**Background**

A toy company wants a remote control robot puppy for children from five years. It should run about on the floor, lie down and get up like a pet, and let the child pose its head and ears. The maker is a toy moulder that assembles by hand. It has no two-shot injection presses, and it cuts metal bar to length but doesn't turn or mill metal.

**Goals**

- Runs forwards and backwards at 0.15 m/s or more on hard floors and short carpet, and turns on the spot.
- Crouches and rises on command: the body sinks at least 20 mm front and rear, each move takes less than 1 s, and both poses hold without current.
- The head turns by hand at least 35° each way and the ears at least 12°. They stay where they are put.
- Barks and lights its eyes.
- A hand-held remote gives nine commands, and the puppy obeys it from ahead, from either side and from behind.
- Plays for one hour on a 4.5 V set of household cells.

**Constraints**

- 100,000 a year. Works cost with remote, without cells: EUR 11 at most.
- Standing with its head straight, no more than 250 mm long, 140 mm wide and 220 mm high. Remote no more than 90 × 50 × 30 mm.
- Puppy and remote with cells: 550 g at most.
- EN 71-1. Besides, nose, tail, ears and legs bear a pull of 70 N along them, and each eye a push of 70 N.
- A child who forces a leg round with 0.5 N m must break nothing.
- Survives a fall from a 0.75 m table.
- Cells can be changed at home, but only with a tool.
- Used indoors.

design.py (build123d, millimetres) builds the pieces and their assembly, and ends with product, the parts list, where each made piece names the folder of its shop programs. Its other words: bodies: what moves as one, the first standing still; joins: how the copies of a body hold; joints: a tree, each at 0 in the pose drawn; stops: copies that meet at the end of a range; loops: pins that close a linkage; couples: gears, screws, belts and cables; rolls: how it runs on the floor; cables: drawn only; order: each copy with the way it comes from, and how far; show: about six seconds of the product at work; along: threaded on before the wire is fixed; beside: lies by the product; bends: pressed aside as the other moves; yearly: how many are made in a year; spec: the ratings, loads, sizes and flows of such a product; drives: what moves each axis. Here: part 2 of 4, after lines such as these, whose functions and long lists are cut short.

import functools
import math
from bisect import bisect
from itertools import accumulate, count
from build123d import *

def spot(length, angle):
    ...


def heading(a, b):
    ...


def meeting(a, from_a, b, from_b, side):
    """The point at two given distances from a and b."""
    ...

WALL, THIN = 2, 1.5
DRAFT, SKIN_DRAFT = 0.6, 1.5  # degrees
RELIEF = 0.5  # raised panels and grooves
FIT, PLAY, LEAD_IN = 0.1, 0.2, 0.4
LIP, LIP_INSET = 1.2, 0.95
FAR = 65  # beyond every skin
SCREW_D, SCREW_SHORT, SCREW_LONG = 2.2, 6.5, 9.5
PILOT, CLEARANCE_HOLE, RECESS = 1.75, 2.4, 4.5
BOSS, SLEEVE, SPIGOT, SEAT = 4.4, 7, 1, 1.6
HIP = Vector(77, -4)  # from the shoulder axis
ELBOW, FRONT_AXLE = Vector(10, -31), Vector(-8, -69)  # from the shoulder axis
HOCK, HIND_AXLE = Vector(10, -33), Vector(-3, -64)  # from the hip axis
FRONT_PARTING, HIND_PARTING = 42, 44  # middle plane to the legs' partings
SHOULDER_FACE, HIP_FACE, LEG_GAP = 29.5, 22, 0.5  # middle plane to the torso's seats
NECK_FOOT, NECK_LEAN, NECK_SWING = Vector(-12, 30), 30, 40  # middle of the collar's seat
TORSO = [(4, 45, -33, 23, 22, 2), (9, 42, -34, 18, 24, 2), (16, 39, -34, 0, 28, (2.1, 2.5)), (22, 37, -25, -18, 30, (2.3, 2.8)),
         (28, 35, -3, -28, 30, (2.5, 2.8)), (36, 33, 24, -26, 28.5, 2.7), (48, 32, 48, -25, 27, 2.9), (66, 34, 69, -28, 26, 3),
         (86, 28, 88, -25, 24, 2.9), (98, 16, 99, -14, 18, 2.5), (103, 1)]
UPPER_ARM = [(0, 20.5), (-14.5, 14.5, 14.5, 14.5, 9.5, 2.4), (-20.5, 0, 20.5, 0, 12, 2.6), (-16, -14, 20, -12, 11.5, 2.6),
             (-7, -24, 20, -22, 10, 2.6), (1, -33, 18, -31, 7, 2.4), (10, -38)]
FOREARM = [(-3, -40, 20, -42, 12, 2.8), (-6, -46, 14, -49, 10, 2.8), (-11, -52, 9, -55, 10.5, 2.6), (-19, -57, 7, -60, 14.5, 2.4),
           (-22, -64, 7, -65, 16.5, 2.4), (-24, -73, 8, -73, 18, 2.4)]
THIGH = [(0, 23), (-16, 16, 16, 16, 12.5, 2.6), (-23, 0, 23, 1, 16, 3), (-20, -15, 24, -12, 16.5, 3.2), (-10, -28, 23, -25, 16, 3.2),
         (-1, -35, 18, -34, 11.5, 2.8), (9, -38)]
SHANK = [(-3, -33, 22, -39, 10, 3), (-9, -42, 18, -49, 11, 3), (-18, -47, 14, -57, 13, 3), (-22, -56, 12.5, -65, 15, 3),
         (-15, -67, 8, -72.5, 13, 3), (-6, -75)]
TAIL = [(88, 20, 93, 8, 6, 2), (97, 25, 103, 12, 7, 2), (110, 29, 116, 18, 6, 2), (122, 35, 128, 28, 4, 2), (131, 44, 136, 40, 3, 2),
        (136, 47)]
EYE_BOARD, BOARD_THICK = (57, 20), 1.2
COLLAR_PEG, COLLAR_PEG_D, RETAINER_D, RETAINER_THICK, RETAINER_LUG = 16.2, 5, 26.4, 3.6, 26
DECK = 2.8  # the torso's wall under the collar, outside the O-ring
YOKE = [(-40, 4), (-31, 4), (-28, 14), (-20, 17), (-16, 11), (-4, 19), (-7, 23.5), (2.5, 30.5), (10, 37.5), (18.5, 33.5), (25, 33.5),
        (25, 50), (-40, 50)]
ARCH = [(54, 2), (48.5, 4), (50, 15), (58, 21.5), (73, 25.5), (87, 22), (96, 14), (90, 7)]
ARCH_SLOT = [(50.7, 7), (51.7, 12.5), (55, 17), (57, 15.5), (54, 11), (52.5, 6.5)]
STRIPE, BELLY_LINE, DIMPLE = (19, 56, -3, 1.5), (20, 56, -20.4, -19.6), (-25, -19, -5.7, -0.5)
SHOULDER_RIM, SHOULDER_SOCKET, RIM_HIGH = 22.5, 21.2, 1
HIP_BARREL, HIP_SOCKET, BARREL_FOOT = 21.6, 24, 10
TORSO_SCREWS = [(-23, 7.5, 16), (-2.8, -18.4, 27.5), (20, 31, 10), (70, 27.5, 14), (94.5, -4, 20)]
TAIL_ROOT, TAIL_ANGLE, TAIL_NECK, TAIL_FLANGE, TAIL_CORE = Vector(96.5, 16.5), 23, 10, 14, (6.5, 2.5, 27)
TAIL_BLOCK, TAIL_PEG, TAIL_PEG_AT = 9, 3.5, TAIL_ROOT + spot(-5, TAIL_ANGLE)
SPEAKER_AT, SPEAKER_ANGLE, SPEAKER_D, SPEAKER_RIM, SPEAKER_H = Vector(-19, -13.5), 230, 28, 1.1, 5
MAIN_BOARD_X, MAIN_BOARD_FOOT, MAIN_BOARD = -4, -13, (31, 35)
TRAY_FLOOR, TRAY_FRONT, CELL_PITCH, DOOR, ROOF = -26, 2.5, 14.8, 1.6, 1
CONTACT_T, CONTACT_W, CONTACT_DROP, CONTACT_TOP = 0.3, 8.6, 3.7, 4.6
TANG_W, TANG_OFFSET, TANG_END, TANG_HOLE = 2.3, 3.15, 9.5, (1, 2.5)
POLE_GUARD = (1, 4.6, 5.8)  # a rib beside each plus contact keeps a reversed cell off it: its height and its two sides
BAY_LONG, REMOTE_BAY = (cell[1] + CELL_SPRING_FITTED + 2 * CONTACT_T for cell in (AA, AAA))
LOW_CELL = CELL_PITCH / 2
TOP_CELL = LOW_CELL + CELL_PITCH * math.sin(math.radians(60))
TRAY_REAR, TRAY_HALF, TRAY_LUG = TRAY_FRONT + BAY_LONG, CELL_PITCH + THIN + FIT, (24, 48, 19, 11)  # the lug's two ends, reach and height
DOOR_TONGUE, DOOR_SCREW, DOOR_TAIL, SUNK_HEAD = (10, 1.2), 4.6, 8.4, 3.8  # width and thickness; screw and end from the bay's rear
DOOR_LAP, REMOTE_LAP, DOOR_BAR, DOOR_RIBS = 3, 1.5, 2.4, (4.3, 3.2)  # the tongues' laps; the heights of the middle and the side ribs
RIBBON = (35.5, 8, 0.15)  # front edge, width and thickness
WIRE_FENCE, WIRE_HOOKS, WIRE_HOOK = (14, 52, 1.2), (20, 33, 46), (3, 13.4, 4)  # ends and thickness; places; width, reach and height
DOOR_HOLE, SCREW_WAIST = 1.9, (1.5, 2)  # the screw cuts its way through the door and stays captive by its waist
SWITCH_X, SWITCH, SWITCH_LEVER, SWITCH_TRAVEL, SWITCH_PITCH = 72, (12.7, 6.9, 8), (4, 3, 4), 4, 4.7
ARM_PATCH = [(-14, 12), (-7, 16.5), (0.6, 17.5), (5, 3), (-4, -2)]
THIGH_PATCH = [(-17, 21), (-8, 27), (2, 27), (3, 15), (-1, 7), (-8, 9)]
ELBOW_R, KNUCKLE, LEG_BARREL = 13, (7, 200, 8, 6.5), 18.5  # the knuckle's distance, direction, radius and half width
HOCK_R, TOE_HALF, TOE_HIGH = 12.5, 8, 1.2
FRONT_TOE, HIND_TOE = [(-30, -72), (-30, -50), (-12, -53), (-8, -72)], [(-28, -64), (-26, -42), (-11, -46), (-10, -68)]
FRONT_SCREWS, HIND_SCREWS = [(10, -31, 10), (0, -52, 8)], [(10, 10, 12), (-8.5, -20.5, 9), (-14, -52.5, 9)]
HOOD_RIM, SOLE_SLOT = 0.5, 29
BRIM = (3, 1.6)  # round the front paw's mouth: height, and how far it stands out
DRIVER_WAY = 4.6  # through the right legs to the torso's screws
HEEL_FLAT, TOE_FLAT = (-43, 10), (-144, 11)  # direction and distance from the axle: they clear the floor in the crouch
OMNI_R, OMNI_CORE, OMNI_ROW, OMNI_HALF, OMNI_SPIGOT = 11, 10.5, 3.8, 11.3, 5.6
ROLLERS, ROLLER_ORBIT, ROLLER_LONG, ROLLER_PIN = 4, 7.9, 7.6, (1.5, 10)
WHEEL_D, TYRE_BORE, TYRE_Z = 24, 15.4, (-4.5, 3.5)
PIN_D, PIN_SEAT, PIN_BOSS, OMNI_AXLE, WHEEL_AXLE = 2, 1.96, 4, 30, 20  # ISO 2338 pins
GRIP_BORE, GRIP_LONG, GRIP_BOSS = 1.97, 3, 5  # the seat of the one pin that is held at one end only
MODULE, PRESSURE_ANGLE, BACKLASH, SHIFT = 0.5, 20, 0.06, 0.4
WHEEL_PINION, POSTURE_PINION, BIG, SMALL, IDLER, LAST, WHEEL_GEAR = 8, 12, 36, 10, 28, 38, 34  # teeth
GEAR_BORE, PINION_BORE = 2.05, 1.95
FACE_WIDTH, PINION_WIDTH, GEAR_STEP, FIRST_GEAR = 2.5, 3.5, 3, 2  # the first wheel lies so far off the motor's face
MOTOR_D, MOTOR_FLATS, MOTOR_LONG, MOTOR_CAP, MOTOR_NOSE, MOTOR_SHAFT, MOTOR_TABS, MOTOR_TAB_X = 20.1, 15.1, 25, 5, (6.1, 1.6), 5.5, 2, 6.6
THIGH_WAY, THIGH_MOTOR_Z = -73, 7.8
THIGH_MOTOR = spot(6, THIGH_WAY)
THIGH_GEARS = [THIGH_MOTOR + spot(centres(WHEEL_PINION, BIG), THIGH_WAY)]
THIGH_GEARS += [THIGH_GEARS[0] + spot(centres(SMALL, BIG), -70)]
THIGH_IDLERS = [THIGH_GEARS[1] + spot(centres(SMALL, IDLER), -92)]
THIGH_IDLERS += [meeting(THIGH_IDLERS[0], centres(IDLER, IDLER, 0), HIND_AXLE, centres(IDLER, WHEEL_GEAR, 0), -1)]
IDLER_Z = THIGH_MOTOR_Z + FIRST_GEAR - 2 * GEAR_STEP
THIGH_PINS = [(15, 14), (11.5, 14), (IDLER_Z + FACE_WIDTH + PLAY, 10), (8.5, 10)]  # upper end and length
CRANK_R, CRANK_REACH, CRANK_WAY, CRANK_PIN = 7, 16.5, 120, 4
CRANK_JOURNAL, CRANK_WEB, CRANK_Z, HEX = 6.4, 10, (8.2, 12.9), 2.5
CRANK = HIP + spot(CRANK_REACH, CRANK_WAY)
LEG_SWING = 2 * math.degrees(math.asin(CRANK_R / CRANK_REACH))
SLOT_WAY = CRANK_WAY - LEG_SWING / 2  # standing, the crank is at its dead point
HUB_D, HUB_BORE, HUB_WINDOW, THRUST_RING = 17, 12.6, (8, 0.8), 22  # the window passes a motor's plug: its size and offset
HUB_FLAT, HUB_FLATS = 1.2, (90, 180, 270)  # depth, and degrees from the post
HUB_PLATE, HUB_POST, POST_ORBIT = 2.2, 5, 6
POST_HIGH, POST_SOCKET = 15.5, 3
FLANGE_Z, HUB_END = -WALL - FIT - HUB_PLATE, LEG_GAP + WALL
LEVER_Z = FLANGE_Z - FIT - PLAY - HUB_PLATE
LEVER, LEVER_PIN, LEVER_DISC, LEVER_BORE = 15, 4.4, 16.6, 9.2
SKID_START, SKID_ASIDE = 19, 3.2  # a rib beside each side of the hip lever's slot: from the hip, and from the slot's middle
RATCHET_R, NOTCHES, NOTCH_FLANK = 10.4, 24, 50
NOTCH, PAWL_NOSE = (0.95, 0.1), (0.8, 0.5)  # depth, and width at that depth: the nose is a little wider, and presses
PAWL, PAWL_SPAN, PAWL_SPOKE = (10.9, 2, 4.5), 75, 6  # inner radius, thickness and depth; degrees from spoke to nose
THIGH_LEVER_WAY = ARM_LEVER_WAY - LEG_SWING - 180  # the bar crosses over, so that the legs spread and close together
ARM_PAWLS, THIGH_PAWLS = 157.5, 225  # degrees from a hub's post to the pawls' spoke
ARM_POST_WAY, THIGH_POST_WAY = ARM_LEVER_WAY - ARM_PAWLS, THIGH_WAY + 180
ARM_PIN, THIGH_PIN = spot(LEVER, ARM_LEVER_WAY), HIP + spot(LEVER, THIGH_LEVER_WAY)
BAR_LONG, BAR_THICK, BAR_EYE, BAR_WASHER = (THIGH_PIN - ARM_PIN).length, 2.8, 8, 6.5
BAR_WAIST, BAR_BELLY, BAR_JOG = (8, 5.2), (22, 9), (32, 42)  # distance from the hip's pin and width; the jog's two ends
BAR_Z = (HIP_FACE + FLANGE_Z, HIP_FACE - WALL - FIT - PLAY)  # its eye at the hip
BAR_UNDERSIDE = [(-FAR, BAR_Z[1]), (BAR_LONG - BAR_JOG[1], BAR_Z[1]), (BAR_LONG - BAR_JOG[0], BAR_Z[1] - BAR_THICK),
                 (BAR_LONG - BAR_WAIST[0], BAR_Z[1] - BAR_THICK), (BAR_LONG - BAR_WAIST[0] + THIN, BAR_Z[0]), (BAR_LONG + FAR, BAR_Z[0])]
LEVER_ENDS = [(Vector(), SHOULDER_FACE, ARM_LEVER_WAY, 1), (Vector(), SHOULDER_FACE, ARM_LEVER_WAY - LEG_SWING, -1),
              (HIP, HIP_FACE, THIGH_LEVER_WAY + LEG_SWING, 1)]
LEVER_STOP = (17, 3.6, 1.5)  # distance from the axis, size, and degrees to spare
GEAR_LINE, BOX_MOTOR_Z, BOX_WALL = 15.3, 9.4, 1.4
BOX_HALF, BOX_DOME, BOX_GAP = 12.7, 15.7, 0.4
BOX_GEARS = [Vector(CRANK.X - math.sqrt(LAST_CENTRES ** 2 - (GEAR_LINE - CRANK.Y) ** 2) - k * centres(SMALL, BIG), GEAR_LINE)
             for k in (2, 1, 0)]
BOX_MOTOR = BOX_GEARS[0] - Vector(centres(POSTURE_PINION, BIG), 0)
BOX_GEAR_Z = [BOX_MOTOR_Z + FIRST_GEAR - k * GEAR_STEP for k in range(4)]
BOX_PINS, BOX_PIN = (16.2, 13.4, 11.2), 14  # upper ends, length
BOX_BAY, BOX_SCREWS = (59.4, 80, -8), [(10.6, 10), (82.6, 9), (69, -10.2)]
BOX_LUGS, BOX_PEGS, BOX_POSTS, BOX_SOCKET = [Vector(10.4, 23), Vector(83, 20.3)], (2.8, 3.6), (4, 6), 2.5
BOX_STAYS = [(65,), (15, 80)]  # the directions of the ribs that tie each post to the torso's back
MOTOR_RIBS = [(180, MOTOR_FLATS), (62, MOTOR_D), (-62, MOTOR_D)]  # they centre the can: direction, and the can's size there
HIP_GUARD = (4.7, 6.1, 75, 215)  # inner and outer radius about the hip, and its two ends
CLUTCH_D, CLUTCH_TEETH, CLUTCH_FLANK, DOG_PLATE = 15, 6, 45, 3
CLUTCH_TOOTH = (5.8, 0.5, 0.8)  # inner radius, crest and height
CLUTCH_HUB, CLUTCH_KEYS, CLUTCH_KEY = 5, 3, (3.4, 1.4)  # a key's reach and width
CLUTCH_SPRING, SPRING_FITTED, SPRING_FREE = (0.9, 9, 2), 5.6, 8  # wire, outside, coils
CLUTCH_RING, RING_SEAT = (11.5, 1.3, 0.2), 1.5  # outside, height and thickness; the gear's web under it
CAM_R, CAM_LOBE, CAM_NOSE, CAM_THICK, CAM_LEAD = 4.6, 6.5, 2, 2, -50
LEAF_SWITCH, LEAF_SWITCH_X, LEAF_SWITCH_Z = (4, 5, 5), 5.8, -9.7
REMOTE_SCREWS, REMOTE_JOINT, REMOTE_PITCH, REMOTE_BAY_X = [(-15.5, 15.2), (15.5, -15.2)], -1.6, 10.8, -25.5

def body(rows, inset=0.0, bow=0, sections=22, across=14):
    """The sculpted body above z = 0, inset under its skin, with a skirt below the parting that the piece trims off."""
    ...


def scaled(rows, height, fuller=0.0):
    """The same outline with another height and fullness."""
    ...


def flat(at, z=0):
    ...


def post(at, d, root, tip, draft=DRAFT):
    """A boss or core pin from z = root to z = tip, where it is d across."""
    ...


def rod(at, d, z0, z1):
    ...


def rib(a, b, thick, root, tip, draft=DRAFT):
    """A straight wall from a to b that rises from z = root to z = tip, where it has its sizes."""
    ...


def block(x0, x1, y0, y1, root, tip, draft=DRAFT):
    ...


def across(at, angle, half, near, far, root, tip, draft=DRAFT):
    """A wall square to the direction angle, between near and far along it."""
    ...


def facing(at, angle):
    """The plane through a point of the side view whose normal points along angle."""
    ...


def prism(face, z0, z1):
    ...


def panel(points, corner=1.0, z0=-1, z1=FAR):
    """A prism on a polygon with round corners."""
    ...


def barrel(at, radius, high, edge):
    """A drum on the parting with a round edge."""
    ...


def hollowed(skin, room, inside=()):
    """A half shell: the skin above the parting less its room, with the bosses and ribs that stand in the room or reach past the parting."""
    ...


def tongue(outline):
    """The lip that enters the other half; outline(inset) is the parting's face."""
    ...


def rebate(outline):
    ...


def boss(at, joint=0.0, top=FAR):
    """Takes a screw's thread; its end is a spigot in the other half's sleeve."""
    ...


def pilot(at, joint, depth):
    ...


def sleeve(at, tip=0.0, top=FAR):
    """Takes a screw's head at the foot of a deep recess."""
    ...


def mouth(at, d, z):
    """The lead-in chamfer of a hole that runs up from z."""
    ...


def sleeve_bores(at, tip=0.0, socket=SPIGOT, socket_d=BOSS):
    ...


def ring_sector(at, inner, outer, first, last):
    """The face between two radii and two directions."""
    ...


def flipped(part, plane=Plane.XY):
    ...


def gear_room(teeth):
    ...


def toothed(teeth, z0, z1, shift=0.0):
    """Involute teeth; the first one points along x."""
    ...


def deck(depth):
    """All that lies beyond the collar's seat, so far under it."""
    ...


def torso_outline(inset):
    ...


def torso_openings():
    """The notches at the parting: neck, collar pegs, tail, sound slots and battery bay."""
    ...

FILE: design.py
@functools.cache
def torso_skin():
    skin = functools.partial(body, TORSO, sections=28, across=16)
    raised, sunk = skin(-RELIEF), skin(RELIEF)
    arch = panel(ARCH, 2) - rod(HIP, 2 * HIP_SOCKET + 1.6, -2, FAR + 1) - panel(ARCH_SLOT, 0.6)
    x0, x1, y0, y1 = DIMPLE
    with BuildPart() as torso:
        add(skin())
        for outline in (panel(YOKE), arch, panel([(x0, y0), (x1, y0), (x1, y1), (x0, y1)], 2.4)):
            add(outline & raised)
        for band in (STRIPE, BELLY_LINE):
            add(block(*band, 5, FAR, 0) - sunk, mode=Mode.SUBTRACT)
        add(post((0, 0), 2 * SHOULDER_RIM, BARREL_FOOT, SHOULDER_FACE + RIM_HIGH, SKIN_DRAFT))
        add(post(HIP, 2 * HIP_BARREL, BARREL_FOOT, HIP_FACE))
        add([post((0, 0), 2 * SHOULDER_SOCKET, FAR, SHOULDER_FACE), post(HIP, 2 * HIP_SOCKET, FAR, HIP_FACE, 3),
             deck(0)], mode=Mode.SUBTRACT)
        add([rod(at, THRUST_RING, face - 1, face + LEG_GAP - FIT) for at, face in (((0, 0), SHOULDER_FACE), (HIP, HIP_FACE))])
    with BuildPart() as room:
        add(skin(WALL))
        add([post((0, 0), 2 * (SHOULDER_SOCKET + WALL), FAR, SHOULDER_FACE - WALL),
             post(HIP, 2 * (HIP_SOCKET + WALL), FAR, HIP_FACE - WALL, 3), deck(WALL)], mode=Mode.SUBTRACT)
        ring_room = rod((0, 0), RETAINER_D, -2 * WALL, 0) + rib((-COLLAR_PEG, 0), (COLLAR_PEG, 0), COLLAR_PEG_D - 1, -2 * WALL, 0, 0)
        add(deck(DECK) - Location(facing(NECK_FOOT, 90 + NECK_LEAN)) * ring_room, mode=Mode.SUBTRACT)
        add([post((0, 0), 2 * (SHOULDER_RIM - WALL), BARREL_FOOT, SHOULDER_FACE - WALL, SKIN_DRAFT),
             post(HIP, 2 * (HIP_BARREL - WALL), BARREL_FOOT, HIP_FACE - WALL)])
    return torso.part, room.part


def torso_half(left):
    """The left half has the tongue, the bosses and the gearbox's pegs; the right one the rebate and the sleeves."""
    hubs = [((0, 0), SHOULDER_FACE), (HIP, HIP_FACE)]
    lug_y, board_top = TRAY_FLOOR + TRAY_LUG[3], MAIN_BOARD_FOOT + MAIN_BOARD[1]
    speaker = Location(facing(SPEAKER_AT, SPEAKER_ANGLE))
    stop_r, stop_d, spare = LEVER_STOP
    inside = [post(TAIL_PEG_AT, BOSS + PLAY, FAR, TAIL_FLANGE / 2 + FIT), rib(TAIL_PEG_AT, TAIL_ROOT, THIN, FAR, TAIL_FLANGE / 2 + FIT)]
    inside += [across(TAIL_ROOT, TAIL_ANGLE, 12, -WALL + FIT, 8, FAR, 0),
               across(SPEAKER_AT, SPEAKER_ANGLE, 22, -SPEAKER_RIM - 1, 12, FAR, 0) - speaker * rod((0, 0), SPEAKER_D - 2.4, -4, 20)]
    inside += [rib((x, lug_y - 9), (x, lug_y + THIN + 2), THIN, FAR, TRAY_HALF + 3 * PLAY) for x in (TRAY_LUG[0] + 3, TRAY_LUG[1] - 3)]
    inside += [block(MAIN_BOARD_X - 2.1, MAIN_BOARD_X + 2.1, y0, y1, FAR, 9)
               for y0, y1 in ((MAIN_BOARD_FOOT - 3.2, MAIN_BOARD_FOOT + 1), (board_top - 1.4, board_top + 1.6))]
    for at, d, stays in zip(BOX_LUGS, BOX_POSTS, BOX_STAYS):
        inside += [post(at, d, FAR, 0 if left else WALL), *[rib(at, at + spot(20, way), 1.2, FAR, WALL + 0.5) for way in stays]]
    for at, face, way, turn in LEVER_ENDS:
        stop = meeting(at, stop_r, at + spot(LEVER, way + turn * spare), (BAR_EYE + stop_d) / 2, turn)
        inside += [post(stop, stop_d, face - 1, face + LEVER_Z + 0.5)]
    inside += [(boss if left else sleeve)(at) for at in TORSO_SCREWS]
    skin, room = torso_skin()
    with BuildPart() as half:
        add(hollowed(skin, room, inside))
        if left:
            add([tongue(torso_outline) - [sleeve(at, -2 * LIP) for at in TORSO_SCREWS],
                 *[rod(at, d, 0, -long) for at, d, long in zip(BOX_LUGS, BOX_PEGS, (WALL - PLAY, WALL + BOX_SOCKET - PLAY))]])
        else:
            add(rebate(torso_outline) - [sleeve(at, -2) for at in TORSO_SCREWS], mode=Mode.SUBTRACT)
            add([post(BOX_LUGS[1], BOX_PEGS[1] + FIT / 2, WALL, WALL + BOX_SOCKET, 2), mouth(BOX_LUGS[1], BOX_PEGS[1] + PLAY, WALL)],
                mode=Mode.SUBTRACT)
        add([*torso_openings(), across(TAIL_ROOT, TAIL_ANGLE, TAIL_NECK / 2 + 2 * FIT, -2 * WALL - FIT, -WALL + 2 * FIT, -3,
                                       TAIL_FLANGE / 2 + FIT)], mode=Mode.SUBTRACT)
        add(post(TAIL_PEG_AT, TAIL_PEG - FIT, TAIL_FLANGE / 2 + 1, FIT))
        for at, face in hubs:
            add([post(at, HUB_D + PLAY, face - WALL - 1, face + HUB_END), mouth(at, HUB_D + PLAY, face - WALL)], mode=Mode.SUBTRACT)
        add(across(SPEAKER_AT, SPEAKER_ANGLE, SPEAKER_D, -SPEAKER_RIM - FIT / 2, 0, -2,
                   SPEAKER_D / 2 + FIT) & speaker * rod((0, 0), SPEAKER_D + PLAY, -4, 2), mode=Mode.SUBTRACT)
        # The slots for the tray's lug and for the board, each with a flared mouth
        lug = TRAY_LUG[0], TRAY_LUG[1], lug_y - FIT / 2, lug_y + THIN + FIT / 2
        board = *[MAIN_BOARD_X + way * (BOARD_THICK + FIT) / 2 for way in (-1, 1)], MAIN_BOARD_FOOT - FIT / 2, board_top + FIT / 2
        add([block(*lug, 0, TRAY_LUG[2] + PLAY, 0), block(*lug, TRAY_HALF + 2 * PLAY, TRAY_HALF + 3 * PLAY + 1, 30)], mode=Mode.SUBTRACT)
        add([block(*board, 8, MAIN_BOARD[0] / 2 + FIT), block(*board, 8.5, 10.5, 20)], mode=Mode.SUBTRACT)
        for at in TORSO_SCREWS:
            add(pilot(at, 0, min(at[2] - 0.5, 15)) if left else sleeve_bores(at), mode=Mode.SUBTRACT)
    return half.part


def make_torso_left():
    return torso_half(True)


def make_torso_right():
    return flipped(torso_half(False))


def tail_core():
    root, tip, long = TAIL_CORE
    return Solid.make_cone(root / 2, tip / 2, long + TAIL_BLOCK, facing(TAIL_ROOT, TAIL_ANGLE).offset(-TAIL_BLOCK))


def make_tail():
    """Soft and hollow; its root is trapped between the halves of the torso, and a peg of each runs through it."""
    with BuildPart() as tail:
        add(body(TAIL, sections=18))
        add([block(0, 200, -FAR, FAR, -FAR, 0, 0), across(TAIL_ROOT, TAIL_ANGLE, 30, -30, 0, -5, FAR, 0)], mode=Mode.SUBTRACT)
        add([across(TAIL_ROOT, TAIL_ANGLE, TAIL_NECK / 2, -WALL, 0, 0, TAIL_NECK / 2, 0),
             across(TAIL_ROOT, TAIL_ANGLE, TAIL_NECK / 2, -TAIL_BLOCK, -WALL, 0, TAIL_FLANGE / 2, 0)])
        add(post(TAIL_PEG_AT, TAIL_PEG, TAIL_FLANGE, 0), mode=Mode.SUBTRACT)
        mirror(about=Plane.XY)
        add(tail_core(), mode=Mode.SUBTRACT)
    return tail.part


def bay_contacts(front, rear, cells):
    """For each cell (y, z, way of its plus pole) the places of the contacts at its minus and at its plus pole."""
    ends = lambda y, z, way: Pos(front if way > 0 else rear, y, z) * Rot(0, 0, 0 if way > 0 else 180)
    return [ends(y, z, way) for y, z, way in cells], [ends(y, z, -way) * Pos(CONTACT_T, 0, 0) * Rot(0, 0, 180) for y, z, way in cells]


TRAY_CELLS = [(LOW_CELL, LOW_CELL, 1), (-LOW_CELL, LOW_CELL, -1), (0, TOP_CELL, 1)]
REMOTE_CELLS = [(REMOTE_PITCH / 2, REMOTE_PITCH / 2, 1), (-REMOTE_PITCH / 2, REMOTE_PITCH / 2, -1)]


def tang_holes(front, rear, cells, pitch):
    minus, plus = bay_contacts(front, rear, cells)
    x, y = (size / 2 for size in TANG_HOLE)
    with BuildSketch() as slot:  # the tang's four corners bite into its pointed ends
        with Locations((CONTACT_T / 2, TANG_OFFSET)):
            Polygon((0, -y), (x, x - y), (x, y - x), (0, y), (-x, y - x), (-x, x - y), align=None)
    return [place * prism(slot.face(), pitch / 2, TANG_END + 1) for place in (*minus, *plus)]


def door_slot(front, floor):
    """The way for the door's tongue through the bay's front wall, and the room over the bar that it hooks on."""
    half = DOOR_TONGUE[0] / 2 + PLAY
    top = floor + DOOR_TONGUE[1] + PLAY
    return [block(front - THIN, front + 0.5, -half, half, floor - DOOR - 1, top, 0),
            block(front - THIN - 4, front - THIN, -half, half, floor, top, 0)]


def tray_windows():
    """The way for the door's middle rib through the front wall, and the openings under the wire hooks."""
    wide, reach, high = WIRE_HOOK
    return [block(TRAY_FRONT - THIN, TRAY_FRONT + 0.5, -THIN / 2 - LEAD_IN, THIN / 2 + LEAD_IN, FIT, DOOR_RIBS[0] + 0.6, 0),
            *[block(x - wide / 2, x + wide / 2, way * (LOW_CELL - 0.5), way * reach, CELL_PITCH - 0.5, CELL_PITCH + ROOF + high, 2)
              for x in WIRE_HOOKS for way in (1, -1)]]


def make_battery_tray():
    """The bay for the cells, with the switch's pocket and a fenced way for wires on each shoulder; two lugs hang it in the torso."""
    front, rear, low, top = TRAY_FRONT - THIN, TRAY_REAR + THIN, CELL_PITCH, TOP_CELL + LOW_CELL
    lug0, lug1, reach, lug_z = TRAY_LUG
    pocket = SWITCH_X - SWITCH[1] / 2, SWITCH_X + SWITCH[1] / 2, -SWITCH[0] / 2, SWITCH[0] / 2
    screw = (TRAY_REAR + DOOR_SCREW, 0)
    with BuildPart() as tray:
        add([block(front + 0.2, rear, -TRAY_HALF, TRAY_HALF, 0, low + ROOF),
             block(front + 0.4, rear - 0.2, -LOW_CELL - THIN, LOW_CELL + THIN, low + ROOF, top + ROOF)])
        add([block(lug0, lug1, -reach, reach, lug_z, lug_z + THIN, 0),
             block(lug0 + 0.12, lug1 - 0.12, -TRAY_HALF - PLAY, TRAY_HALF + PLAY, lug_z, 0)])
        add([block(rear - 0.5, TRAY_REAR + DOOR_TAIL - PLAY, -TRAY_HALF, TRAY_HALF, 0, THIN, 0), post(screw, BOSS + 0.4, THIN, 7),
             rib((rear - 0.5, 0), screw, 3, THIN, 7)])
        add(block(rear, pocket[1] + THIN, pocket[2] - THIN, pocket[3] + THIN, 0, THIN, 0))
        add(block(pocket[0] - THIN, pocket[1] + THIN - FIT, pocket[2] - THIN + FIT, pocket[3] + THIN - FIT, THIN, THIN + 5))
        add([*[block(front - DOOR_LAP, front, -half, half, -thick, 0, 0) for half, thick in ((TRAY_HALF, DOOR), (LOW_CELL + 1, DOOR_BAR))],
             block(front - DOOR_LAP, front + 0.5, -TRAY_HALF, TRAY_HALF, 0, DOOR_TONGUE[1] + PLAY, 0)])  # the bar for the door's tongue
        (start, end, thick), (wide, hook, high) = WIRE_FENCE, WIRE_HOOK
        for way in (1, -1):
            add(block(start, end, way * CELL_PITCH, way * (CELL_PITCH + thick), low + ROOF, low + ROOF + high + thick))
            add([block(x - wide / 2, x + wide / 2, way * LOW_CELL, way * hook, low + ROOF + high, low + ROOF + high + thick, 0)
                 for x in WIRE_HOOKS])
        add([block(TRAY_FRONT - 0.15, TRAY_REAR + 0.15, -CELL_PITCH, CELL_PITCH, 0, low),
             block(TRAY_FRONT, TRAY_REAR, -LOW_CELL, LOW_CELL, low, top)], mode=Mode.SUBTRACT)
        add([*door_slot(TRAY_FRONT, 0), *tray_windows(), *tang_holes(TRAY_FRONT, TRAY_REAR, TRAY_CELLS, CELL_PITCH),
             rod(screw, PILOT, 0, 6)], mode=Mode.SUBTRACT)
        for y, z, way in TRAY_CELLS:
            end, (high, near, far), side = TRAY_REAR if way > 0 else TRAY_FRONT, POLE_GUARD, math.copysign(1, y)
            add(block(end + way * 0.5, end - way * high, y + side * near, y + side * far, z + LOW_CELL + ROOF / 2, z - CONTACT_DROP))
        add(block(*pocket, THIN + 6, THIN), mode=Mode.SUBTRACT)
        add(block(SWITCH_X - 2, SWITCH_X + 2, -SWITCH_TRAVEL - 0.5, SWITCH_TRAVEL + 0.5, 0, THIN, 0), mode=Mode.SUBTRACT)
    return tray.part


def battery_door(long, half, lap, guide):
    """A door under a bay that starts at x = 0, with a tongue in front, a screw behind and a guide rib at each side."""
    wide, thick = DOOR_TONGUE
    with BuildPart() as door:
        with BuildSketch() as plate:
            with Locations((FIT - THIN, 0)):
                Rectangle(long + DOOR_TAIL + THIN - 0.4, 2 * half, align=(Align.MIN, Align.CENTER))
            fillet(plate.vertices().group_by(Axis.X)[-1], half / 2)
        extrude(amount=-DOOR)
        with Locations(Pos(long + DOOR_SCREW, 0, -DOOR) * Rot(180, 0, 0)):
            CounterSinkHole(DOOR_HOLE / 2, SUNK_HEAD / 2, counter_sink_angle=90)
        add(block(-THIN - lap, -0.4, -wide / 2, wide / 2, 0, thick, 0))
        add([block(6, long - 6, way * (half - THIN - 1.5), way * (half - THIN - 0.4), 0, guide) for way in (1, -1)])
    return door.part


def make_battery_door():
    """A rib between the cells stiffens it from the tip of its tongue to the end of the bay."""
    (middle, side), tip = DOOR_RIBS, -THIN - DOOR_LAP
    with BuildPart() as door:
        add(battery_door(BAY_LONG, TRAY_HALF, DOOR_LAP, side))
        add(block(tip, BAY_LONG - 1, -THIN / 2, THIN / 2, 0, middle))
        with BuildSketch(Plane.XZ):  # it slopes down to the tip
            Polygon((tip - 1, -1), (tip, -1), (tip, DOOR_TONGUE[1]), (0, middle + FIT), (tip - 1, middle + FIT), align=None)
        extrude(amount=THIN, both=True, mode=Mode.SUBTRACT)
    return door.part


def make_ribbon():
    """Glued to one wall of the upper cell's channel, it runs behind that cell and a lower one, and pulls both out."""
    front, wide, thick = RIBBON
    top, lean = TOP_CELL + LOW_CELL, math.tan(math.radians(DRAFT))

    def along_walls(gap):
        return [(gap - LOW_CELL - (top - CELL_PITCH) * lean, CELL_PITCH), (gap - LOW_CELL, top - gap), (LOW_CELL - gap, top - gap),
                (LOW_CELL - gap, CELL_PITCH - gap), (CELL_PITCH - gap, CELL_PITCH - gap), (CELL_PITCH - gap, DOOR_RIBS[1] + PLAY)]
    with BuildPart() as ribbon:
        with BuildSketch(Plane.YZ.offset(front)):
            Polygon(*along_walls(thick), *along_walls(0)[::-1], align=None)
        extrude(amount=wide)
    return ribbon.part


def contact_blank():
    """The plate that stands against the bay's end, with its tang, seen along the cell."""
    y0, y1 = TANG_OFFSET - TANG_W / 2, TANG_OFFSET + TANG_W / 2
    return [(-CONTACT_W / 2, -CONTACT_DROP), (y1, -CONTACT_DROP), (y1, TANG_END), (y0, TANG_END), (y0, CONTACT_TOP),
            (-CONTACT_W / 2, CONTACT_TOP)]


def make_flat_contact():
    with BuildPart() as contact:
        with BuildSketch(Plane.YZ) as blank:
            Polygon(*contact_blank(), align=None)
            fillet(blank.vertices(), CONTACT_T)
        extrude(amount=CONTACT_T)
    return contact.part


def make_main_board():
    with BuildPart() as board:
        with BuildSketch():
            RectangleRounded(*MAIN_BOARD, 0.6)
        extrude(amount=BOARD_THICK)
    return board.part


# Legs and wheels
def hub_hole(post_way, depth):
    """The leg's seat on its hub: round, with three flats."""
    flats = [across((0, 0), post_way + way, HUB_D, HUB_D / 2 - HUB_FLAT + FIT / 2, HUB_D, 0, FAR, 0) for way in HUB_FLATS]
    return rod((0, 0), HUB_D + FIT, depth - WALL - 1, depth + 1) - flats


def post_sleeve(post_way, parting, face):
    """The outer half's sleeve over the hub's post, and its bores."""
    at, tip = spot(POST_ORBIT, post_way), face + HUB_END + POST_HIGH - POST_SOCKET - parting
    return post(at, SLEEVE + 0.2, FAR, tip), sleeve_bores(at, tip, POST_SOCKET, HUB_POST)


def driver_tube(axis):
    """The tube in a right leg through which a driver reaches the torso's screw behind it, and its bore."""
    at = min((flat(screw) - axis for screw in TORSO_SCREWS), key=abs)
    return post(at, SLEEVE + PLAY, FAR, 0), post(at, DRIVER_WAY, FAR, 0)


def hood_mouth():
    return block(-40, 20, -90, FRONT_AXLE.Y + HOOD_RIM, -3, FAR)


def floor_cut(axle, way, reach):
    return across(axle, way, 20, reach, 2 * reach, 25, -1, SKIN_DRAFT)


def front_half(outer, right):
    depth = FRONT_PARTING - SHOULDER_FACE - LEG_GAP
    arm = UPPER_ARM if outer else scaled(UPPER_ARM, 0.9, 0.6)
    elbow = 12.5 if outer else 11
    knuckle = ELBOW + spot(*KNUCKLE[:2])
    with BuildPart() as skin:
        add(body(arm))
        if outer:
            add(panel(ARM_PATCH, 2) & body(arm, -RELIEF))
        else:
            add(barrel((0, 0), LEG_BARREL, depth, 1))
        add(barrel(ELBOW, ELBOW_R, elbow, 4))
        add(barrel(knuckle, *KNUCKLE[2:], 1))
        brim = block(-40, FRONT_AXLE.X + 6, FRONT_AXLE.Y - 1, FRONT_AXLE.Y + HOOD_RIM + BRIM[0], -1, 25) & body(FOREARM, -BRIM[1])
        add(body(FOREARM) + (panel(FRONT_TOE, z1=TOE_HALF) & body(FOREARM, -TOE_HIGH)) + brim)
    with BuildPart() as room:
        add(body(arm, WALL))
        if not outer:
            add(post((0, 0), 2 * (LEG_BARREL - WALL), -3, depth - WALL, SKIN_DRAFT))
        add(barrel(ELBOW, ELBOW_R - WALL, elbow - WALL, 4 - WALL))
        add(post(knuckle, 2 * (KNUCKLE[2] - WALL), -3, KNUCKLE[3] - WALL, SKIN_DRAFT))
        add([body(FOREARM, WALL), post(ELBOW + spot(ELBOW_R - WALL, -98), 11, -3, 7.5)])
    tube, bores = post_sleeve(ARM_POST_WAY, FRONT_PARTING, SHOULDER_FACE)
    inside = [*[boss(at) for at in FRONT_SCREWS], tube] if outer else [sleeve(at) for at in FRONT_SCREWS]
    access, way_in = driver_tube(Vector())
    with BuildPart() as half:
        add(hollowed(skin.part, room.part, inside + [access] * right))
        if right:
            add(way_in, mode=Mode.SUBTRACT)
        add([hood_mouth(), floor_cut(FRONT_AXLE, *HEEL_FLAT)], mode=Mode.SUBTRACT)
        add([post(FRONT_AXLE, 5.4, OMNI_AXLE / 2 + 1.6, OMNI_HALF + 0.3),
             rib(FRONT_AXLE, FRONT_AXLE + Vector(0, 5), 3, OMNI_AXLE / 2, OMNI_HALF + 0.3)])
        add(rod(FRONT_AXLE, PIN_D + FIT / 2, 0, OMNI_AXLE / 2 + FIT), mode=Mode.SUBTRACT)
        if outer:
            add([*bores, *[pilot(at, 0, at[2]) for at in FRONT_SCREWS]], mode=Mode.SUBTRACT)
        else:
            add([hub_hole(ARM_POST_WAY, depth), *[cut for at in FRONT_SCREWS for cut in sleeve_bores(at)]], mode=Mode.SUBTRACT)
    return half.part


def make_front_outer_left():
    return front_half(outer=True, right=False)


def make_front_outer_right():
    return flipped(front_half(outer=True, right=True))


def make_front_inner_right():
    return front_half(outer=False, right=True)


def make_front_inner_left():
    return flipped(front_half(outer=False, right=False))


def thrust_boss():
    """The inner half's boss for the axle: the wheel's hub runs against it, and keeps the tyre off the slot's edge."""
    return post(HIND_AXLE, BOSS, FAR, -TYRE_Z[0] + PLAY)


def sole_slot(outer):
    """The opening through which the tyre, and no more, reaches the floor."""
    tyre = TYRE_Z[1] + BOX_GAP if outer else 0.6 - TYRE_Z[0]
    well = post(HIND_AXLE, WHEEL_D + 1, -3, tyre)
    return [across(HIND_AXLE, -90 - LEG_SWING / 2, SOLE_SLOT / 2, 3, 20, -3, tyre), well if outer else well - thrust_boss()]


def motor_room(at, way, z0, z1, more=0.0, draft=DRAFT):
    """The section of a size 130 can, its flats facing way."""
    half = (MOTOR_FLATS + PLAY) / 2 + more
    return post(at, MOTOR_D + PLAY + 2 * more, z0, z1, draft) & across(at, way, MOTOR_D, -half, half, z0, z1, draft)

def hind_half(outer, right):
    depth = HIND_PARTING - HIP_FACE - LEG_GAP
    thigh = THIGH if outer else scaled(THIGH, 1.15, 0.4)
    hock = 12.5 if outer else 11.5
    shroud, gear_top = gear_room(WHEEL_GEAR) + 2 * BOX_WALL, IDLER_Z + FACE_WIDTH + 2 * PLAY
    with BuildPart() as skin:
        add(body(thigh))
        add(panel(THIGH_PATCH, 2) & body(thigh, -RELIEF))
        if not outer:
            add(barrel((0, 0), LEG_BARREL, depth, 1))
        add(barrel(HOCK, HOCK_R, hock, 3.5))
        add(body(SHANK) + (panel(HIND_TOE, z1=TOE_HALF) & body(SHANK, -TOE_HIGH)))
        if outer:
            add(barrel(HIND_AXLE, shroud / 2, gear_top + BOX_WALL, 1))
    with BuildPart() as room:
        add(body(thigh, WALL))
        if not outer:
            add(post((0, 0), 2 * (LEG_BARREL - WALL), -3, depth - WALL, SKIN_DRAFT))
        add(barrel(HOCK, HOCK_R - WALL, hock - WALL, 3.5 - WALL))
        add(body(SHANK, WALL))
    pins = list(zip((*THIGH_GEARS, *THIGH_IDLERS), THIGH_PINS))
    wheels = [THIGH_MOTOR_Z + FIRST_GEAR, THIGH_MOTOR_Z + FIRST_GEAR - GEAR_STEP, IDLER_Z, IDLER_Z]
    ends = [THIGH_MOTOR + spot(7.5, THIGH_WAY + way * 90) for way in (1, -1)]
    if outer:
        tube, cuts = post_sleeve(THIGH_POST_WAY, HIND_PARTING, HIP_FACE)
        inside = [tube, *[boss(at) for at in HIND_SCREWS], *[post(at, 3, FAR, THIGH_MOTOR_Z) for at in ends],
                  post(HIND_AXLE, BOSS, FAR, gear_top)]
        cuts += [*[pilot(at, 0, at[2]) for at in HIND_SCREWS], post(HIND_AXLE, PIN_D, 0, WHEEL_AXLE / 2 + FIT)]
        # A collar, open toward the first wheel, holds the motor's nose against the teeth's force.
        nose = MOTOR_NOSE[0] + FIT / 2
        inside += [post(THIGH_MOTOR, nose + 2 * THIN, FAR, THIGH_MOTOR_Z) - post(THIGH_GEARS[0], gear_room(BIG) - 1, 0, FAR)
                   - post(THIGH_MOTOR, nose - 2 * (FAR - THIGH_MOTOR_Z) * math.tan(math.radians(DRAFT)), 0, FAR)]
        cuts += [mouth(THIGH_MOTOR, nose, THIGH_MOTOR_Z)]
        # A shroud shuts the wheel's gear in, but for its mesh.
        inside += [post(HIND_AXLE, shroud, FAR, TYRE_Z[1] + BOX_GAP) - post(THIGH_IDLERS[1], gear_room(IDLER) - 1, 0, FAR)
                   - post(HIND_AXLE, gear_room(WHEEL_GEAR) - 0.2, 0, 20)]
        cuts += [post(HIND_AXLE, gear_room(WHEEL_GEAR), -3, gear_top - PLAY)]
        # The first idler lies under the wheel before it: a finger beside that wheel's teeth keeps its pin down.
        inside += [across(THIGH_IDLERS[0], heading(THIGH_GEARS[1], THIGH_IDLERS[0]), 1.5, PLAY, PLAY + THIN, FAR, THIGH_PINS[2][0] + FIT)]
        for k in (0, 1, 3):
            at, (top, _) = pins[k]
            inside += [post(at, PIN_BOSS - 0.1, FAR, wheels[k] + FACE_WIDTH + PLAY)]
            cuts += [rod(at, PIN_D + FIT / 2, 0, top + FIT)]
    else:
        back = MOTOR_LONG - THIGH_MOTOR_Z
        gaps = [across(THIGH_MOTOR, THIGH_WAY, half, near, far, -1, depth + 2)
                for half, near, far in ((20, -20, -5.5), (7.6, -10, 2.5), (4.2, 0, 20))]
        cradle = motor_room(THIGH_MOTOR, THIGH_WAY, depth, 0, THIN - 0.3, 1) - motor_room(THIGH_MOTOR, THIGH_WAY, -1, back) - gaps
        inside = [*cradle.solids(), *[sleeve(at) for at in HIND_SCREWS], thrust_boss()]
        cuts = [hub_hole(THIGH_POST_WAY, depth), *[cut for at in HIND_SCREWS for cut in sleeve_bores(at)],
                post(HIND_AXLE, PIN_D, 0, WHEEL_AXLE / 2 + FIT)]
        for k, (at, (top, long)) in enumerate(pins):
            tip, floor = (PINION_WIDTH if k < 2 else 0) + PLAY - wheels[k], long - top
            if k == 2:
                inside += [post(at, GRIP_BOSS, FAR, tip)]
                cuts += [post(at, GRIP_BORE, -20, floor - GRIP_LONG), rod(at, GRIP_BORE, floor - GRIP_LONG, floor)]
            else:
                inside += [post(at, PIN_BOSS - 0.1, FAR, tip)]
                cuts += [post(at, PIN_SEAT, -20, floor)]
    access, way_in = driver_tube(HIP)
    with BuildPart() as half:
        add(hollowed(skin.part, room.part, inside + [access] * right))
        add([*sole_slot(outer), floor_cut(HIND_AXLE, *TOE_FLAT)], mode=Mode.SUBTRACT)
        add(cuts + [way_in] * right, mode=Mode.SUBTRACT)
    return half.part


def make_hind_outer_left():
    return hind_half(outer=True, right=False)


def make_hind_outer_right():
    return flipped(hind_half(outer=True, right=True))


def make_hind_inner_right():
    return hind_half(outer=False, right=True)


def make_hind_inner_left():
    return flipped(hind_half(outer=False, right=False))


def roller_places(row):
    """The rollers of one row of the omni wheel; the two rows are staggered."""
    return [Rot(0, 0, (k + (row < 0) / 2) * 360 / ROLLERS) * Pos(ROLLER_ORBIT, 0, row * OMNI_ROW) * Rot(90, 0, 0) for k in range(ROLLERS)]


def roller_rooms(row):
    """The pockets for a row of rollers, which widen toward the joint of core and cap."""
    r, half = OMNI_R - ROLLER_ORBIT + PLAY, ROLLER_LONG / 2 + FIT
    return [across((0, 0), (k + (row < 0) / 2) * 360 / ROLLERS, half, ROLLER_ORBIT - r, OMNI_R + 2, row * OMNI_ROW,
                   row * OMNI_ROW + way * r, SKIN_DRAFT) for k in range(ROLLERS) for way in (1, -1)]


def roller_seats(row):
    return [place * rod((0, 0), ROLLER_PIN[0] + FIT / 2, -ROLLER_PIN[1] / 2 - FIT, ROLLER_PIN[1] / 2 + FIT) for place in roller_places(row)]


def make_omni_core():
    """The middle of the paw's wheel; each face takes four rollers."""
    with BuildPart() as core:
        add([post((0, 0), 2 * OMNI_CORE, 0, way * OMNI_ROW, SKIN_DRAFT) for way in (1, -1)])
        add([*roller_rooms(1), *roller_rooms(-1), *roller_seats(1), *roller_seats(-1),
             *[post((0, 0), OMNI_SPIGOT - 0.2, way * OMNI_ROW, 0, 1) for way in (1, -1)]], mode=Mode.SUBTRACT)
    return core.part


def make_omni_cap():
    """Pressed into the core, it shuts a row of roller pins in."""
    with BuildPart() as cap:
        with BuildSketch(Plane.XZ):
            with BuildLine():
                Polyline((4.5, OMNI_HALF), ((PIN_D + FIT) / 2, OMNI_HALF), (PIN_D / 2 + PLAY, PLAY), (OMNI_SPIGOT / 2 - 0.3, PLAY),
                         (OMNI_SPIGOT / 2 - 0.05, PLAY + 0.5), (OMNI_SPIGOT / 2, OMNI_ROW), (OMNI_CORE, OMNI_ROW))
                TangentArc((OMNI_CORE, OMNI_ROW), (4.5, OMNI_HALF), tangent=(-0.1, 1))
            make_face()
        revolve(axis=Axis.Z)
        add([*roller_rooms(1)[::2], *roller_seats(1)], mode=Mode.SUBTRACT)
    return cap.part


def make_omni_roller():
    """A barrel whose arc is the wheel's circle."""
    half, bore = ROLLER_LONG / 2, ROLLER_PIN[0] / 2 + FIT
    end = math.sqrt(OMNI_R ** 2 - half ** 2) - ROLLER_ORBIT
    with BuildPart() as roller:
        with BuildSketch(Plane.XZ):
            with BuildLine():
                ThreePointArc((end, -half), (OMNI_R - ROLLER_ORBIT, 0), (end, half))
                Polyline((end, half), (bore, half), (bore, -half), (end, -half))
            make_face()
        revolve(axis=Axis.Z)
    return roller.part


def make_wheel():
    """The rim for the tyre, in one with the last gear."""
    with BuildPart() as wheel:
        add(toothed(WHEEL_GEAR, IDLER_Z, IDLER_Z + FACE_WIDTH))
        add(post((0, 0), TYRE_BORE, IDLER_Z, TYRE_Z[0], 1))
        add(post((0, 0), TYRE_BORE - 3.8, TYRE_Z[0], IDLER_Z, 1), mode=Mode.SUBTRACT)
        add([post((0, 0), 5, IDLER_Z, TYRE_Z[0], 1), rod((0, 0), 5, IDLER_Z, IDLER_Z + FACE_WIDTH + PLAY)])
        add(post((0, 0), PIN_D + FIT / 2, TYRE_Z[0], IDLER_Z + FACE_WIDTH + PLAY), mode=Mode.SUBTRACT)
    return wheel.part


def make_tyre():
    inner = TYRE_BORE / 2 - 0.4  # stretched 5% on the rim
    with BuildPart() as tyre:
        with BuildSketch(Plane.XZ) as profile:
            Polygon((inner, TYRE_Z[0]), (WHEEL_D / 2, TYRE_Z[0]), (WHEEL_D / 2, TYRE_Z[1]), (inner + 0.14, TYRE_Z[1]), align=None)
            fillet(profile.vertices().group_by(Axis.X)[-1], 1.5)
        revolve(axis=Axis.Z)
    return tyre.part


# Gears, linkage, gearbox and remote
def make_compound_gear():
    with BuildPart() as gear:
        add([toothed(BIG, 0, FACE_WIDTH), toothed(SMALL, 0, -PINION_WIDTH, SHIFT)])
        add(rod((0, 0), GEAR_BORE, -PINION_WIDTH, FACE_WIDTH), mode=Mode.SUBTRACT)
    return gear.part


def make_idler():
    with BuildPart() as gear:
        add(toothed(IDLER, 0, FACE_WIDTH))
        add(rod((0, 0), GEAR_BORE, 0, FACE_WIDTH), mode=Mode.SUBTRACT)
    return gear.part


def clutch_teeth(more=0.0):
    """Radial ridges under z = 0. Greased, and pressed by the spring's 15 N, they hold 120 mN m at the least and ride over at 160 to 210."""
    inner, crest, high = CLUTCH_TOOTH
    return [rib(spot(inner, angle), spot(CLUTCH_D / 2 - 0.6 + 24 * more, angle), crest + more, 0, -high - more, CLUTCH_FLANK)
            for angle in range(0, 360, 360 // CLUTCH_TEETH)]


def clutch_keys(z0, z1, more=0.0, draft=DRAFT):
    """The keys on which the dog slides."""
    reach, wide = CLUTCH_KEY
    return [rib(spot(CLUTCH_HUB / 2 - 0.5, angle), spot(reach + more / 2, angle), wide + more, z0, z1, draft)
            for angle in range(180 // CLUTCH_KEYS, 360, 360 // CLUTCH_KEYS)]


def make_clutch_gear():
    """Turns freely on the cam's hub, under a push-on ring, and drives it through the dog."""
    with BuildPart() as gear:
        add([toothed(LAST, 0, FACE_WIDTH), *clutch_teeth()])
        add([rod((0, 0), CLUTCH_HUB + FIT, 0, FACE_WIDTH), rod((0, 0), CLUTCH_RING[0] + 0.5, RING_SEAT, FACE_WIDTH)],
            mode=Mode.SUBTRACT)
    return gear.part


def make_clutch_dog():
    """Slides on the cam's keys, and lets go when the legs are held against the motor."""
    with BuildPart() as dog:
        with BuildSketch():
            Circle(CLUTCH_D / 2)
            Circle((CLUTCH_HUB + PLAY + FIT) / 2, mode=Mode.SUBTRACT)
        extrude(amount=-DOG_PLATE)
        add([*clutch_teeth(FIT / 2), *clutch_keys(-DOG_PLATE, 0, PLAY + FIT / 2, 0)], mode=Mode.SUBTRACT)
    return dog.part


def make_clutch_spring():
    wire, outside, _ = CLUTCH_SPRING
    with BuildPart() as spring:
        Cylinder(outside / 2, SPRING_FITTED, align=(Align.CENTER, Align.CENTER, Align.MIN))
        Hole(outside / 2 - wire)
    return spring.part


def make_cam():
    """Turning clockwise, seen from the left, it frees the rear leaf switch just before the puppy stands, and closes the front one
    just before it crouches. Its hub carries spring, dog, gear and ring, so that the clutch goes into the gearbox as a closed pack."""
    nose, gear, end = CAM_LOBE - CAM_NOSE, CRANK_Z[0] + BOX_GEAR_Z[3], 2 * CRANK_Z[0]
    flank = math.degrees(math.acos((CAM_R - CAM_NOSE) / nose))
    with BuildPart() as cam:
        with BuildSketch():
            Circle(CAM_R)
            with Locations(spot(nose, CAM_LEAD)):
                Circle(CAM_NOSE)
            Polygon(*[spot(x, CAM_LEAD) + spot(r, CAM_LEAD + way * flank)
                      for x, r, way in ((0, CAM_R, -1), (nose, CAM_NOSE, -1), (nose, CAM_NOSE, 1), (0, CAM_R, 1))], align=None)
        extrude(amount=CAM_THICK)
        add([post((0, 0), CLUTCH_HUB, CAM_THICK, gear - PLAY), rod((0, 0), CLUTCH_HUB, gear - PLAY, end)])
        chamfer(cam.edges().group_by(Axis.Z)[-1], PLAY)
        add([*clutch_keys(CAM_THICK, gear - PLAY - LEAD_IN), *clutch_keys(gear - PLAY - LEAD_IN, gear - PLAY, -1.5 * LEAD_IN, 30)])
        for reach in (-gear, end - gear):  # the bore for the shaft is closest under the gear
            with BuildSketch(Plane.XY.offset(gear)):
                RegularPolygon((HEX + FIT / 2) / 2, 6, major_radius=False)
            extrude(amount=reach, taper=-DRAFT, mode=Mode.SUBTRACT)
    return cam.part


def make_crank_shaft():
    with BuildPart() as shaft:
        with BuildSketch():
            RegularPolygon(HEX / 2, 6, major_radius=False)
        extrude(amount=CRANK_Z[1] + WALL, both=True)
    return shaft.part


def make_crank():
    """Its pin runs in the slot of the hip's lever."""
    foot, arm = CRANK_Z
    top = HIP_FACE + LEVER_Z + HUB_PLATE
    with BuildPart() as crank:
        with BuildSketch(Plane.XY.offset(arm)):
            SlotCenterPoint(((CRANK_R + CRANK_PIN / 2 + 1 - CRANK_WEB / 2) / 2, 0), (0, 0), CRANK_WEB)
        extrude(amount=WALL)
        add([rod((0, 0), CRANK_JOURNAL, foot, arm), rod((CRANK_R, 0), CRANK_PIN, arm + WALL, top)])
        chamfer(crank.edges().group_by(Axis.Z)[-1] + crank.edges().group_by(Axis.Z)[0], 0.3)
        with BuildSketch():
            RegularPolygon((HEX - FIT / 2) / 2, 6, major_radius=False)
        extrude(amount=FAR, mode=Mode.SUBTRACT)
    return crank.part


def notch(way, deep, floor):
    """The corners of a notch in a hub's flange, or of the pawl's nose that lies in it."""
    inner, outer = RATCHET_R - deep, PAWL[0] + PLAY
    half = floor / 2 + (outer - inner) / math.tan(math.radians(NOTCH_FLANK))
    return [spot(r, way) + spot(side, way + 90) for r, side in ((inner, -floor / 2), (outer, -half), (outer, half), (inner, floor / 2))]


def hub(pawls):
    """A hollow journal: a notched flange inside the torso, and outside three flats and a post, toward x, for the leg."""
    at, top = (POST_ORBIT, 0), HUB_END + POST_HIGH
    with BuildPart() as part:
        with BuildSketch(Plane.XY.offset(FLANGE_Z)):
            Circle(RATCHET_R)
            for k in range(NOTCHES):
                Polygon(*notch(pawls + PAWL_SPAN + k * 360 / NOTCHES, *NOTCH), align=None, mode=Mode.SUBTRACT)
        extrude(amount=HUB_PLATE)
        add(post((0, 0), HUB_D, FLANGE_Z + HUB_PLATE, HUB_END))
        chamfer(part.edges().group_by(Axis.Z)[-1], 0.3)
        add([across((0, 0), way, HUB_D, HUB_D / 2 - HUB_FLAT, HUB_D, LEG_GAP - PLAY, FAR, 0) for way in HUB_FLATS], mode=Mode.SUBTRACT)
        add(post(at, HUB_POST - 0.35, HUB_END, top) & post((0, 0), HUB_D - 0.95, HUB_END, top))
        add([post((0, 0), HUB_BORE, FLANGE_Z, LEG_GAP - PLAY), mouth((0, 0), HUB_BORE + FIT, FLANGE_Z),
             post(at, PILOT - 0.25, top, top - 12)], mode=Mode.SUBTRACT)
    return part.part


def make_shoulder_hub():
    """Its lever is screwed to the boss in its middle."""
    with BuildPart() as part:
        add([hub(ARM_PAWLS), post((0, 0), BOSS, HUB_END - 1, LEVER_Z - FIT)])
        add(pilot((0, 0), LEVER_Z - FIT + SPIGOT, SCREW_SHORT + 1), mode=Mode.SUBTRACT)
    return part.part


def make_hip_hub():
    """The wheel motor's lead goes through it, plug first."""
    window, offset = HUB_WINDOW
    with BuildPart() as part:
        add(hub(THIGH_PAWLS))
        add(rod((-offset, 0), window, 0, HUB_END), mode=Mode.SUBTRACT)
    return part.part


def lever(pin_way, pawl_way):
    """A disc whose spigot turns in the hub, with the arm for the side bar and two curved pawls on a spoke."""
    inner, thick, deep = PAWL
    reach = PAWL_SPAN + 8
    with BuildPart() as part:
        with BuildSketch(Plane.XY.offset(LEVER_Z)):
            Circle(LEVER_DISC / 2)
            SlotCenterPoint(spot(LEVER / 2, pin_way), spot(LEVER, pin_way), BAR_EYE if pin_way != pawl_way else PAWL_SPOKE)
            with Locations(Location(spot(inner / 2 + thick / 4, pawl_way), pawl_way)):
                Rectangle(inner + thick / 2, PAWL_SPOKE)
        extrude(amount=HUB_PLATE)
        with BuildSketch(Plane.XY.offset(LEVER_Z)):  # the pawls
            add(ring_sector((0, 0), inner, inner + thick, pawl_way - reach, pawl_way + reach))
            for side in (1, -1):
                Polygon(*notch(pawl_way + side * PAWL_SPAN, *PAWL_NOSE), align=None)
        extrude(amount=deep, taper=DRAFT)
        add(post((0, 0), HUB_BORE - PLAY, LEVER_Z + HUB_PLATE, LEG_GAP - PLAY - FIT))
    return part.part


def make_shoulder_lever():
    """Its arm lies toward x, with the side bar's pin on its back."""
    at, tip = (LEVER, 0), BAR_Z[1] - PLAY - SHOULDER_FACE
    with BuildPart() as part:
        add(lever(0, 0))
        add([rod(at, BAR_EYE, LEVER_Z, LEVER_Z + HUB_PLATE), rod(at, LEVER_PIN, tip, LEVER_Z)])
        add([post((0, 0), LEVER_BORE, HUB_END, LEVER_Z + HUB_PLATE), rod((0, 0), BOSS + PLAY + FIT, LEVER_Z, 0), rod(at, PILOT, tip, 0)],
            mode=Mode.SUBTRACT)
    return part.part


@functools.cache
def make_hip_lever_left():
    """The crank's pin runs in its slotted arm; two skids under the torso's wall keep the arm from tipping off the pin."""
    at, long, plate = THIGH_PIN - HIP, CRANK_REACH + CRANK_R + 0.3, LEVER_Z + HUB_PLATE
    root, tip = LEVER_DISC / 2 - 1.8, CRANK_PIN / 2 + HUB_PLATE
    flank = math.degrees(math.acos((root - tip) / long))
    with BuildPart() as part:
        add(lever(THIGH_LEVER_WAY, THIGH_POST_WAY + THIGH_PAWLS))
        with BuildSketch(Plane.XY.offset(LEVER_Z)):
            with Locations(spot(long, SLOT_WAY)):
                Circle(tip)
            Polygon(*[spot(x, SLOT_WAY) + spot(r, SLOT_WAY + side * flank)
                      for x, r, side in ((0, root, -1), (long, tip, -1), (long, tip, 1), (0, root, 1))], align=None)
        extrude(amount=HUB_PLATE)
        add(rod(at, LEVER_PIN, plate, BAR_Z[1] + FIT - HIP_FACE))
        add([across(spot(SKID_ASIDE, SLOT_WAY + side), SLOT_WAY, THIN / 2, SKID_START, long, plate, LEVER_Z + PAWL[2])
             for side in (90, -90)])
        add([post((0, 0), LEVER_BORE, LEVER_Z, HUB_END), rod(at, PILOT, LEVER_Z, plate + 1)], mode=Mode.SUBTRACT)
        for z, reach, taper in ((LEVER_Z, HUB_PLATE, 0), (LEVER_Z + LEAD_IN, -LEAD_IN, -45)):  # the slot and its lead-in
            with BuildSketch(Plane.XY.offset(z)):
                SlotCenterPoint(spot(CRANK_REACH, SLOT_WAY), spot(long, SLOT_WAY), CRANK_PIN + PLAY)
            extrude(amount=reach, taper=taper, mode=Mode.SUBTRACT)
    return part.part


def make_hip_lever_right():
    return flipped(make_hip_lever_left())


def make_side_bar():
    """Links the lever of the hip to that of the shoulder. It jogs outward, clear of the posture motor's tags, and buckles at 80 N."""
    with BuildPart() as bar:
        with BuildSketch(Plane.XZ):
            topside = [(x, z + BAR_THICK) for x, z in BAR_UNDERSIDE[:3]] + [(BAR_LONG + FAR, BAR_Z[1])]
            Polygon(*BAR_UNDERSIDE, *topside[::-1], align=None)
        extrude(amount=BAR_EYE, both=True)
        with BuildSketch():
            edge = [(0, BAR_EYE / 2 - 0.4), *[(BAR_LONG - x, wide / 2) for x, wide in (BAR_BELLY, BAR_WAIST, (0, BAR_WAIST[1]))]]
            Polygon(*[(x, -y) for x, y in edge], *edge[::-1], align=None)
            with Locations((0, 0), (BAR_LONG, 0)):
                Circle(BAR_EYE / 2)
                Circle((LEVER_PIN + PLAY) / 2, mode=Mode.SUBTRACT)
        extrude(amount=FAR, mode=Mode.INTERSECT)
    return bar.part


def gearbox_body(more, top):
    """The room for the gears up to z = top, with a wall of the given thickness round it."""
    wheel, last = (gear_room(teeth) + 2 * more for teeth in (BIG, LAST))
    x0, x1, y0 = BOX_BAY
    with BuildPart() as part:
        add([rib((BOX_MOTOR.X, GEAR_LINE), BOX_GEARS[2], wheel + 0.1, 0, top), post(BOX_GEARS[2], wheel - 0.1, 0, top),
             post(CRANK, last, 0, top), motor_room(BOX_MOTOR, 0, 0, top, more + 0.1)])
        add(block(x0 + BOX_WALL - more, x1 - BOX_WALL + more, y0 + BOX_WALL - more, CRANK.Y + 4, 0, top))
    return part.part


def hip_guard():
    """Keeps the hip's lever in its hub, and the wheel motor's lead off the crank."""
    return prism(ring_sector(HIP, *HIP_GUARD), BOX_HALF - FIT, HIP_FACE + LEVER_Z - PLAY)


def make_gearbox_lid():
    wheel = gear_room(BIG)
    with BuildPart() as lid:
        add([gearbox_body(BOX_WALL, BOX_HALF), hip_guard(), *[rod(at, SLEEVE - 1, 0, SEAT) for at in BOX_SCREWS]])
        add([post(BOX_GEARS[0], wheel + 2 * BOX_WALL - 0.2, BOX_HALF, BOX_DOME),
             post(BOX_MOTOR, 8 + 2 * BOX_WALL, BOX_HALF, BOX_DOME + 0.8)])
        add([post(at, PIN_BOSS + 0.4, BOX_HALF, top + 1.2) for at, top in zip(BOX_GEARS[:2], BOX_PINS)])
        add([gearbox_body(0, BOX_HALF - THIN), post(BOX_GEARS[0], wheel - 0.2, 0, BOX_GEAR_Z[0] + FACE_WIDTH + PLAY),
             post(BOX_MOTOR, 8, 0, BOX_MOTOR_Z + MOTOR_SHAFT + 0.3)], mode=Mode.SUBTRACT)
        add([post(BOX_GEARS[2], PIN_BOSS, BOX_HALF - THIN, BOX_GEAR_Z[2] + FACE_WIDTH + PLAY),
             post(CRANK, CRANK_JOURNAL + 3, BOX_HALF - THIN, CRANK_Z[0] + 0.4)])
        add([post(BOX_MOTOR + Vector(0, way * 7.5), 3, BOX_HALF - THIN, BOX_MOTOR_Z) for way in (1, -1)])
        add([across(BOX_MOTOR, way, 0.6, can / 2 + 0.02, can / 2 + THIN, BOX_HALF - THIN, BOX_MOTOR_Z - 5) for way, can in MOTOR_RIBS])
        add([post(CRANK, CRANK_JOURNAL + FIT, 0, BOX_HALF, 1), *[rod(at, CLEARANCE_HOLE, 0, SEAT) for at in BOX_SCREWS],
             *[rod(at, PIN_D + FIT / 2, 0, top + FIT) for at, top in zip(BOX_GEARS, BOX_PINS)]], mode=Mode.SUBTRACT)
        for at in LEAF_SWITCHES:  # a finger keeps each switch on its peg
            add(rib(at + Vector(0, -1), at + Vector(0, 1.5), THIN, BOX_HALF - THIN, LEAF_SWITCH_Z + LEAF_SWITCH[2] + FIT))
        add([post(at, RECESS, BOX_DOME, SEAT, 1) for at in BOX_SCREWS], mode=Mode.SUBTRACT)
    return lid.part


LEAF_SWITCHES = [Vector(CRANK.X + way * LEAF_SWITCH_X, BOX_BAY[2] + BOX_WALL + LEAF_SWITCH[1] / 2 + FIT) for way in (1, -1)]


def lead_notches():
    """The ways for the leaf switches' tags through the case's wall, which is drawn upside down."""
    return [block(at.X - 1.5, at.X + 1.5, BOX_BAY[2] - 0.6, BOX_BAY[2] + BOX_WALL + PLAY, -1, -LEAF_SWITCH_Z) for at in LEAF_SWITCHES]
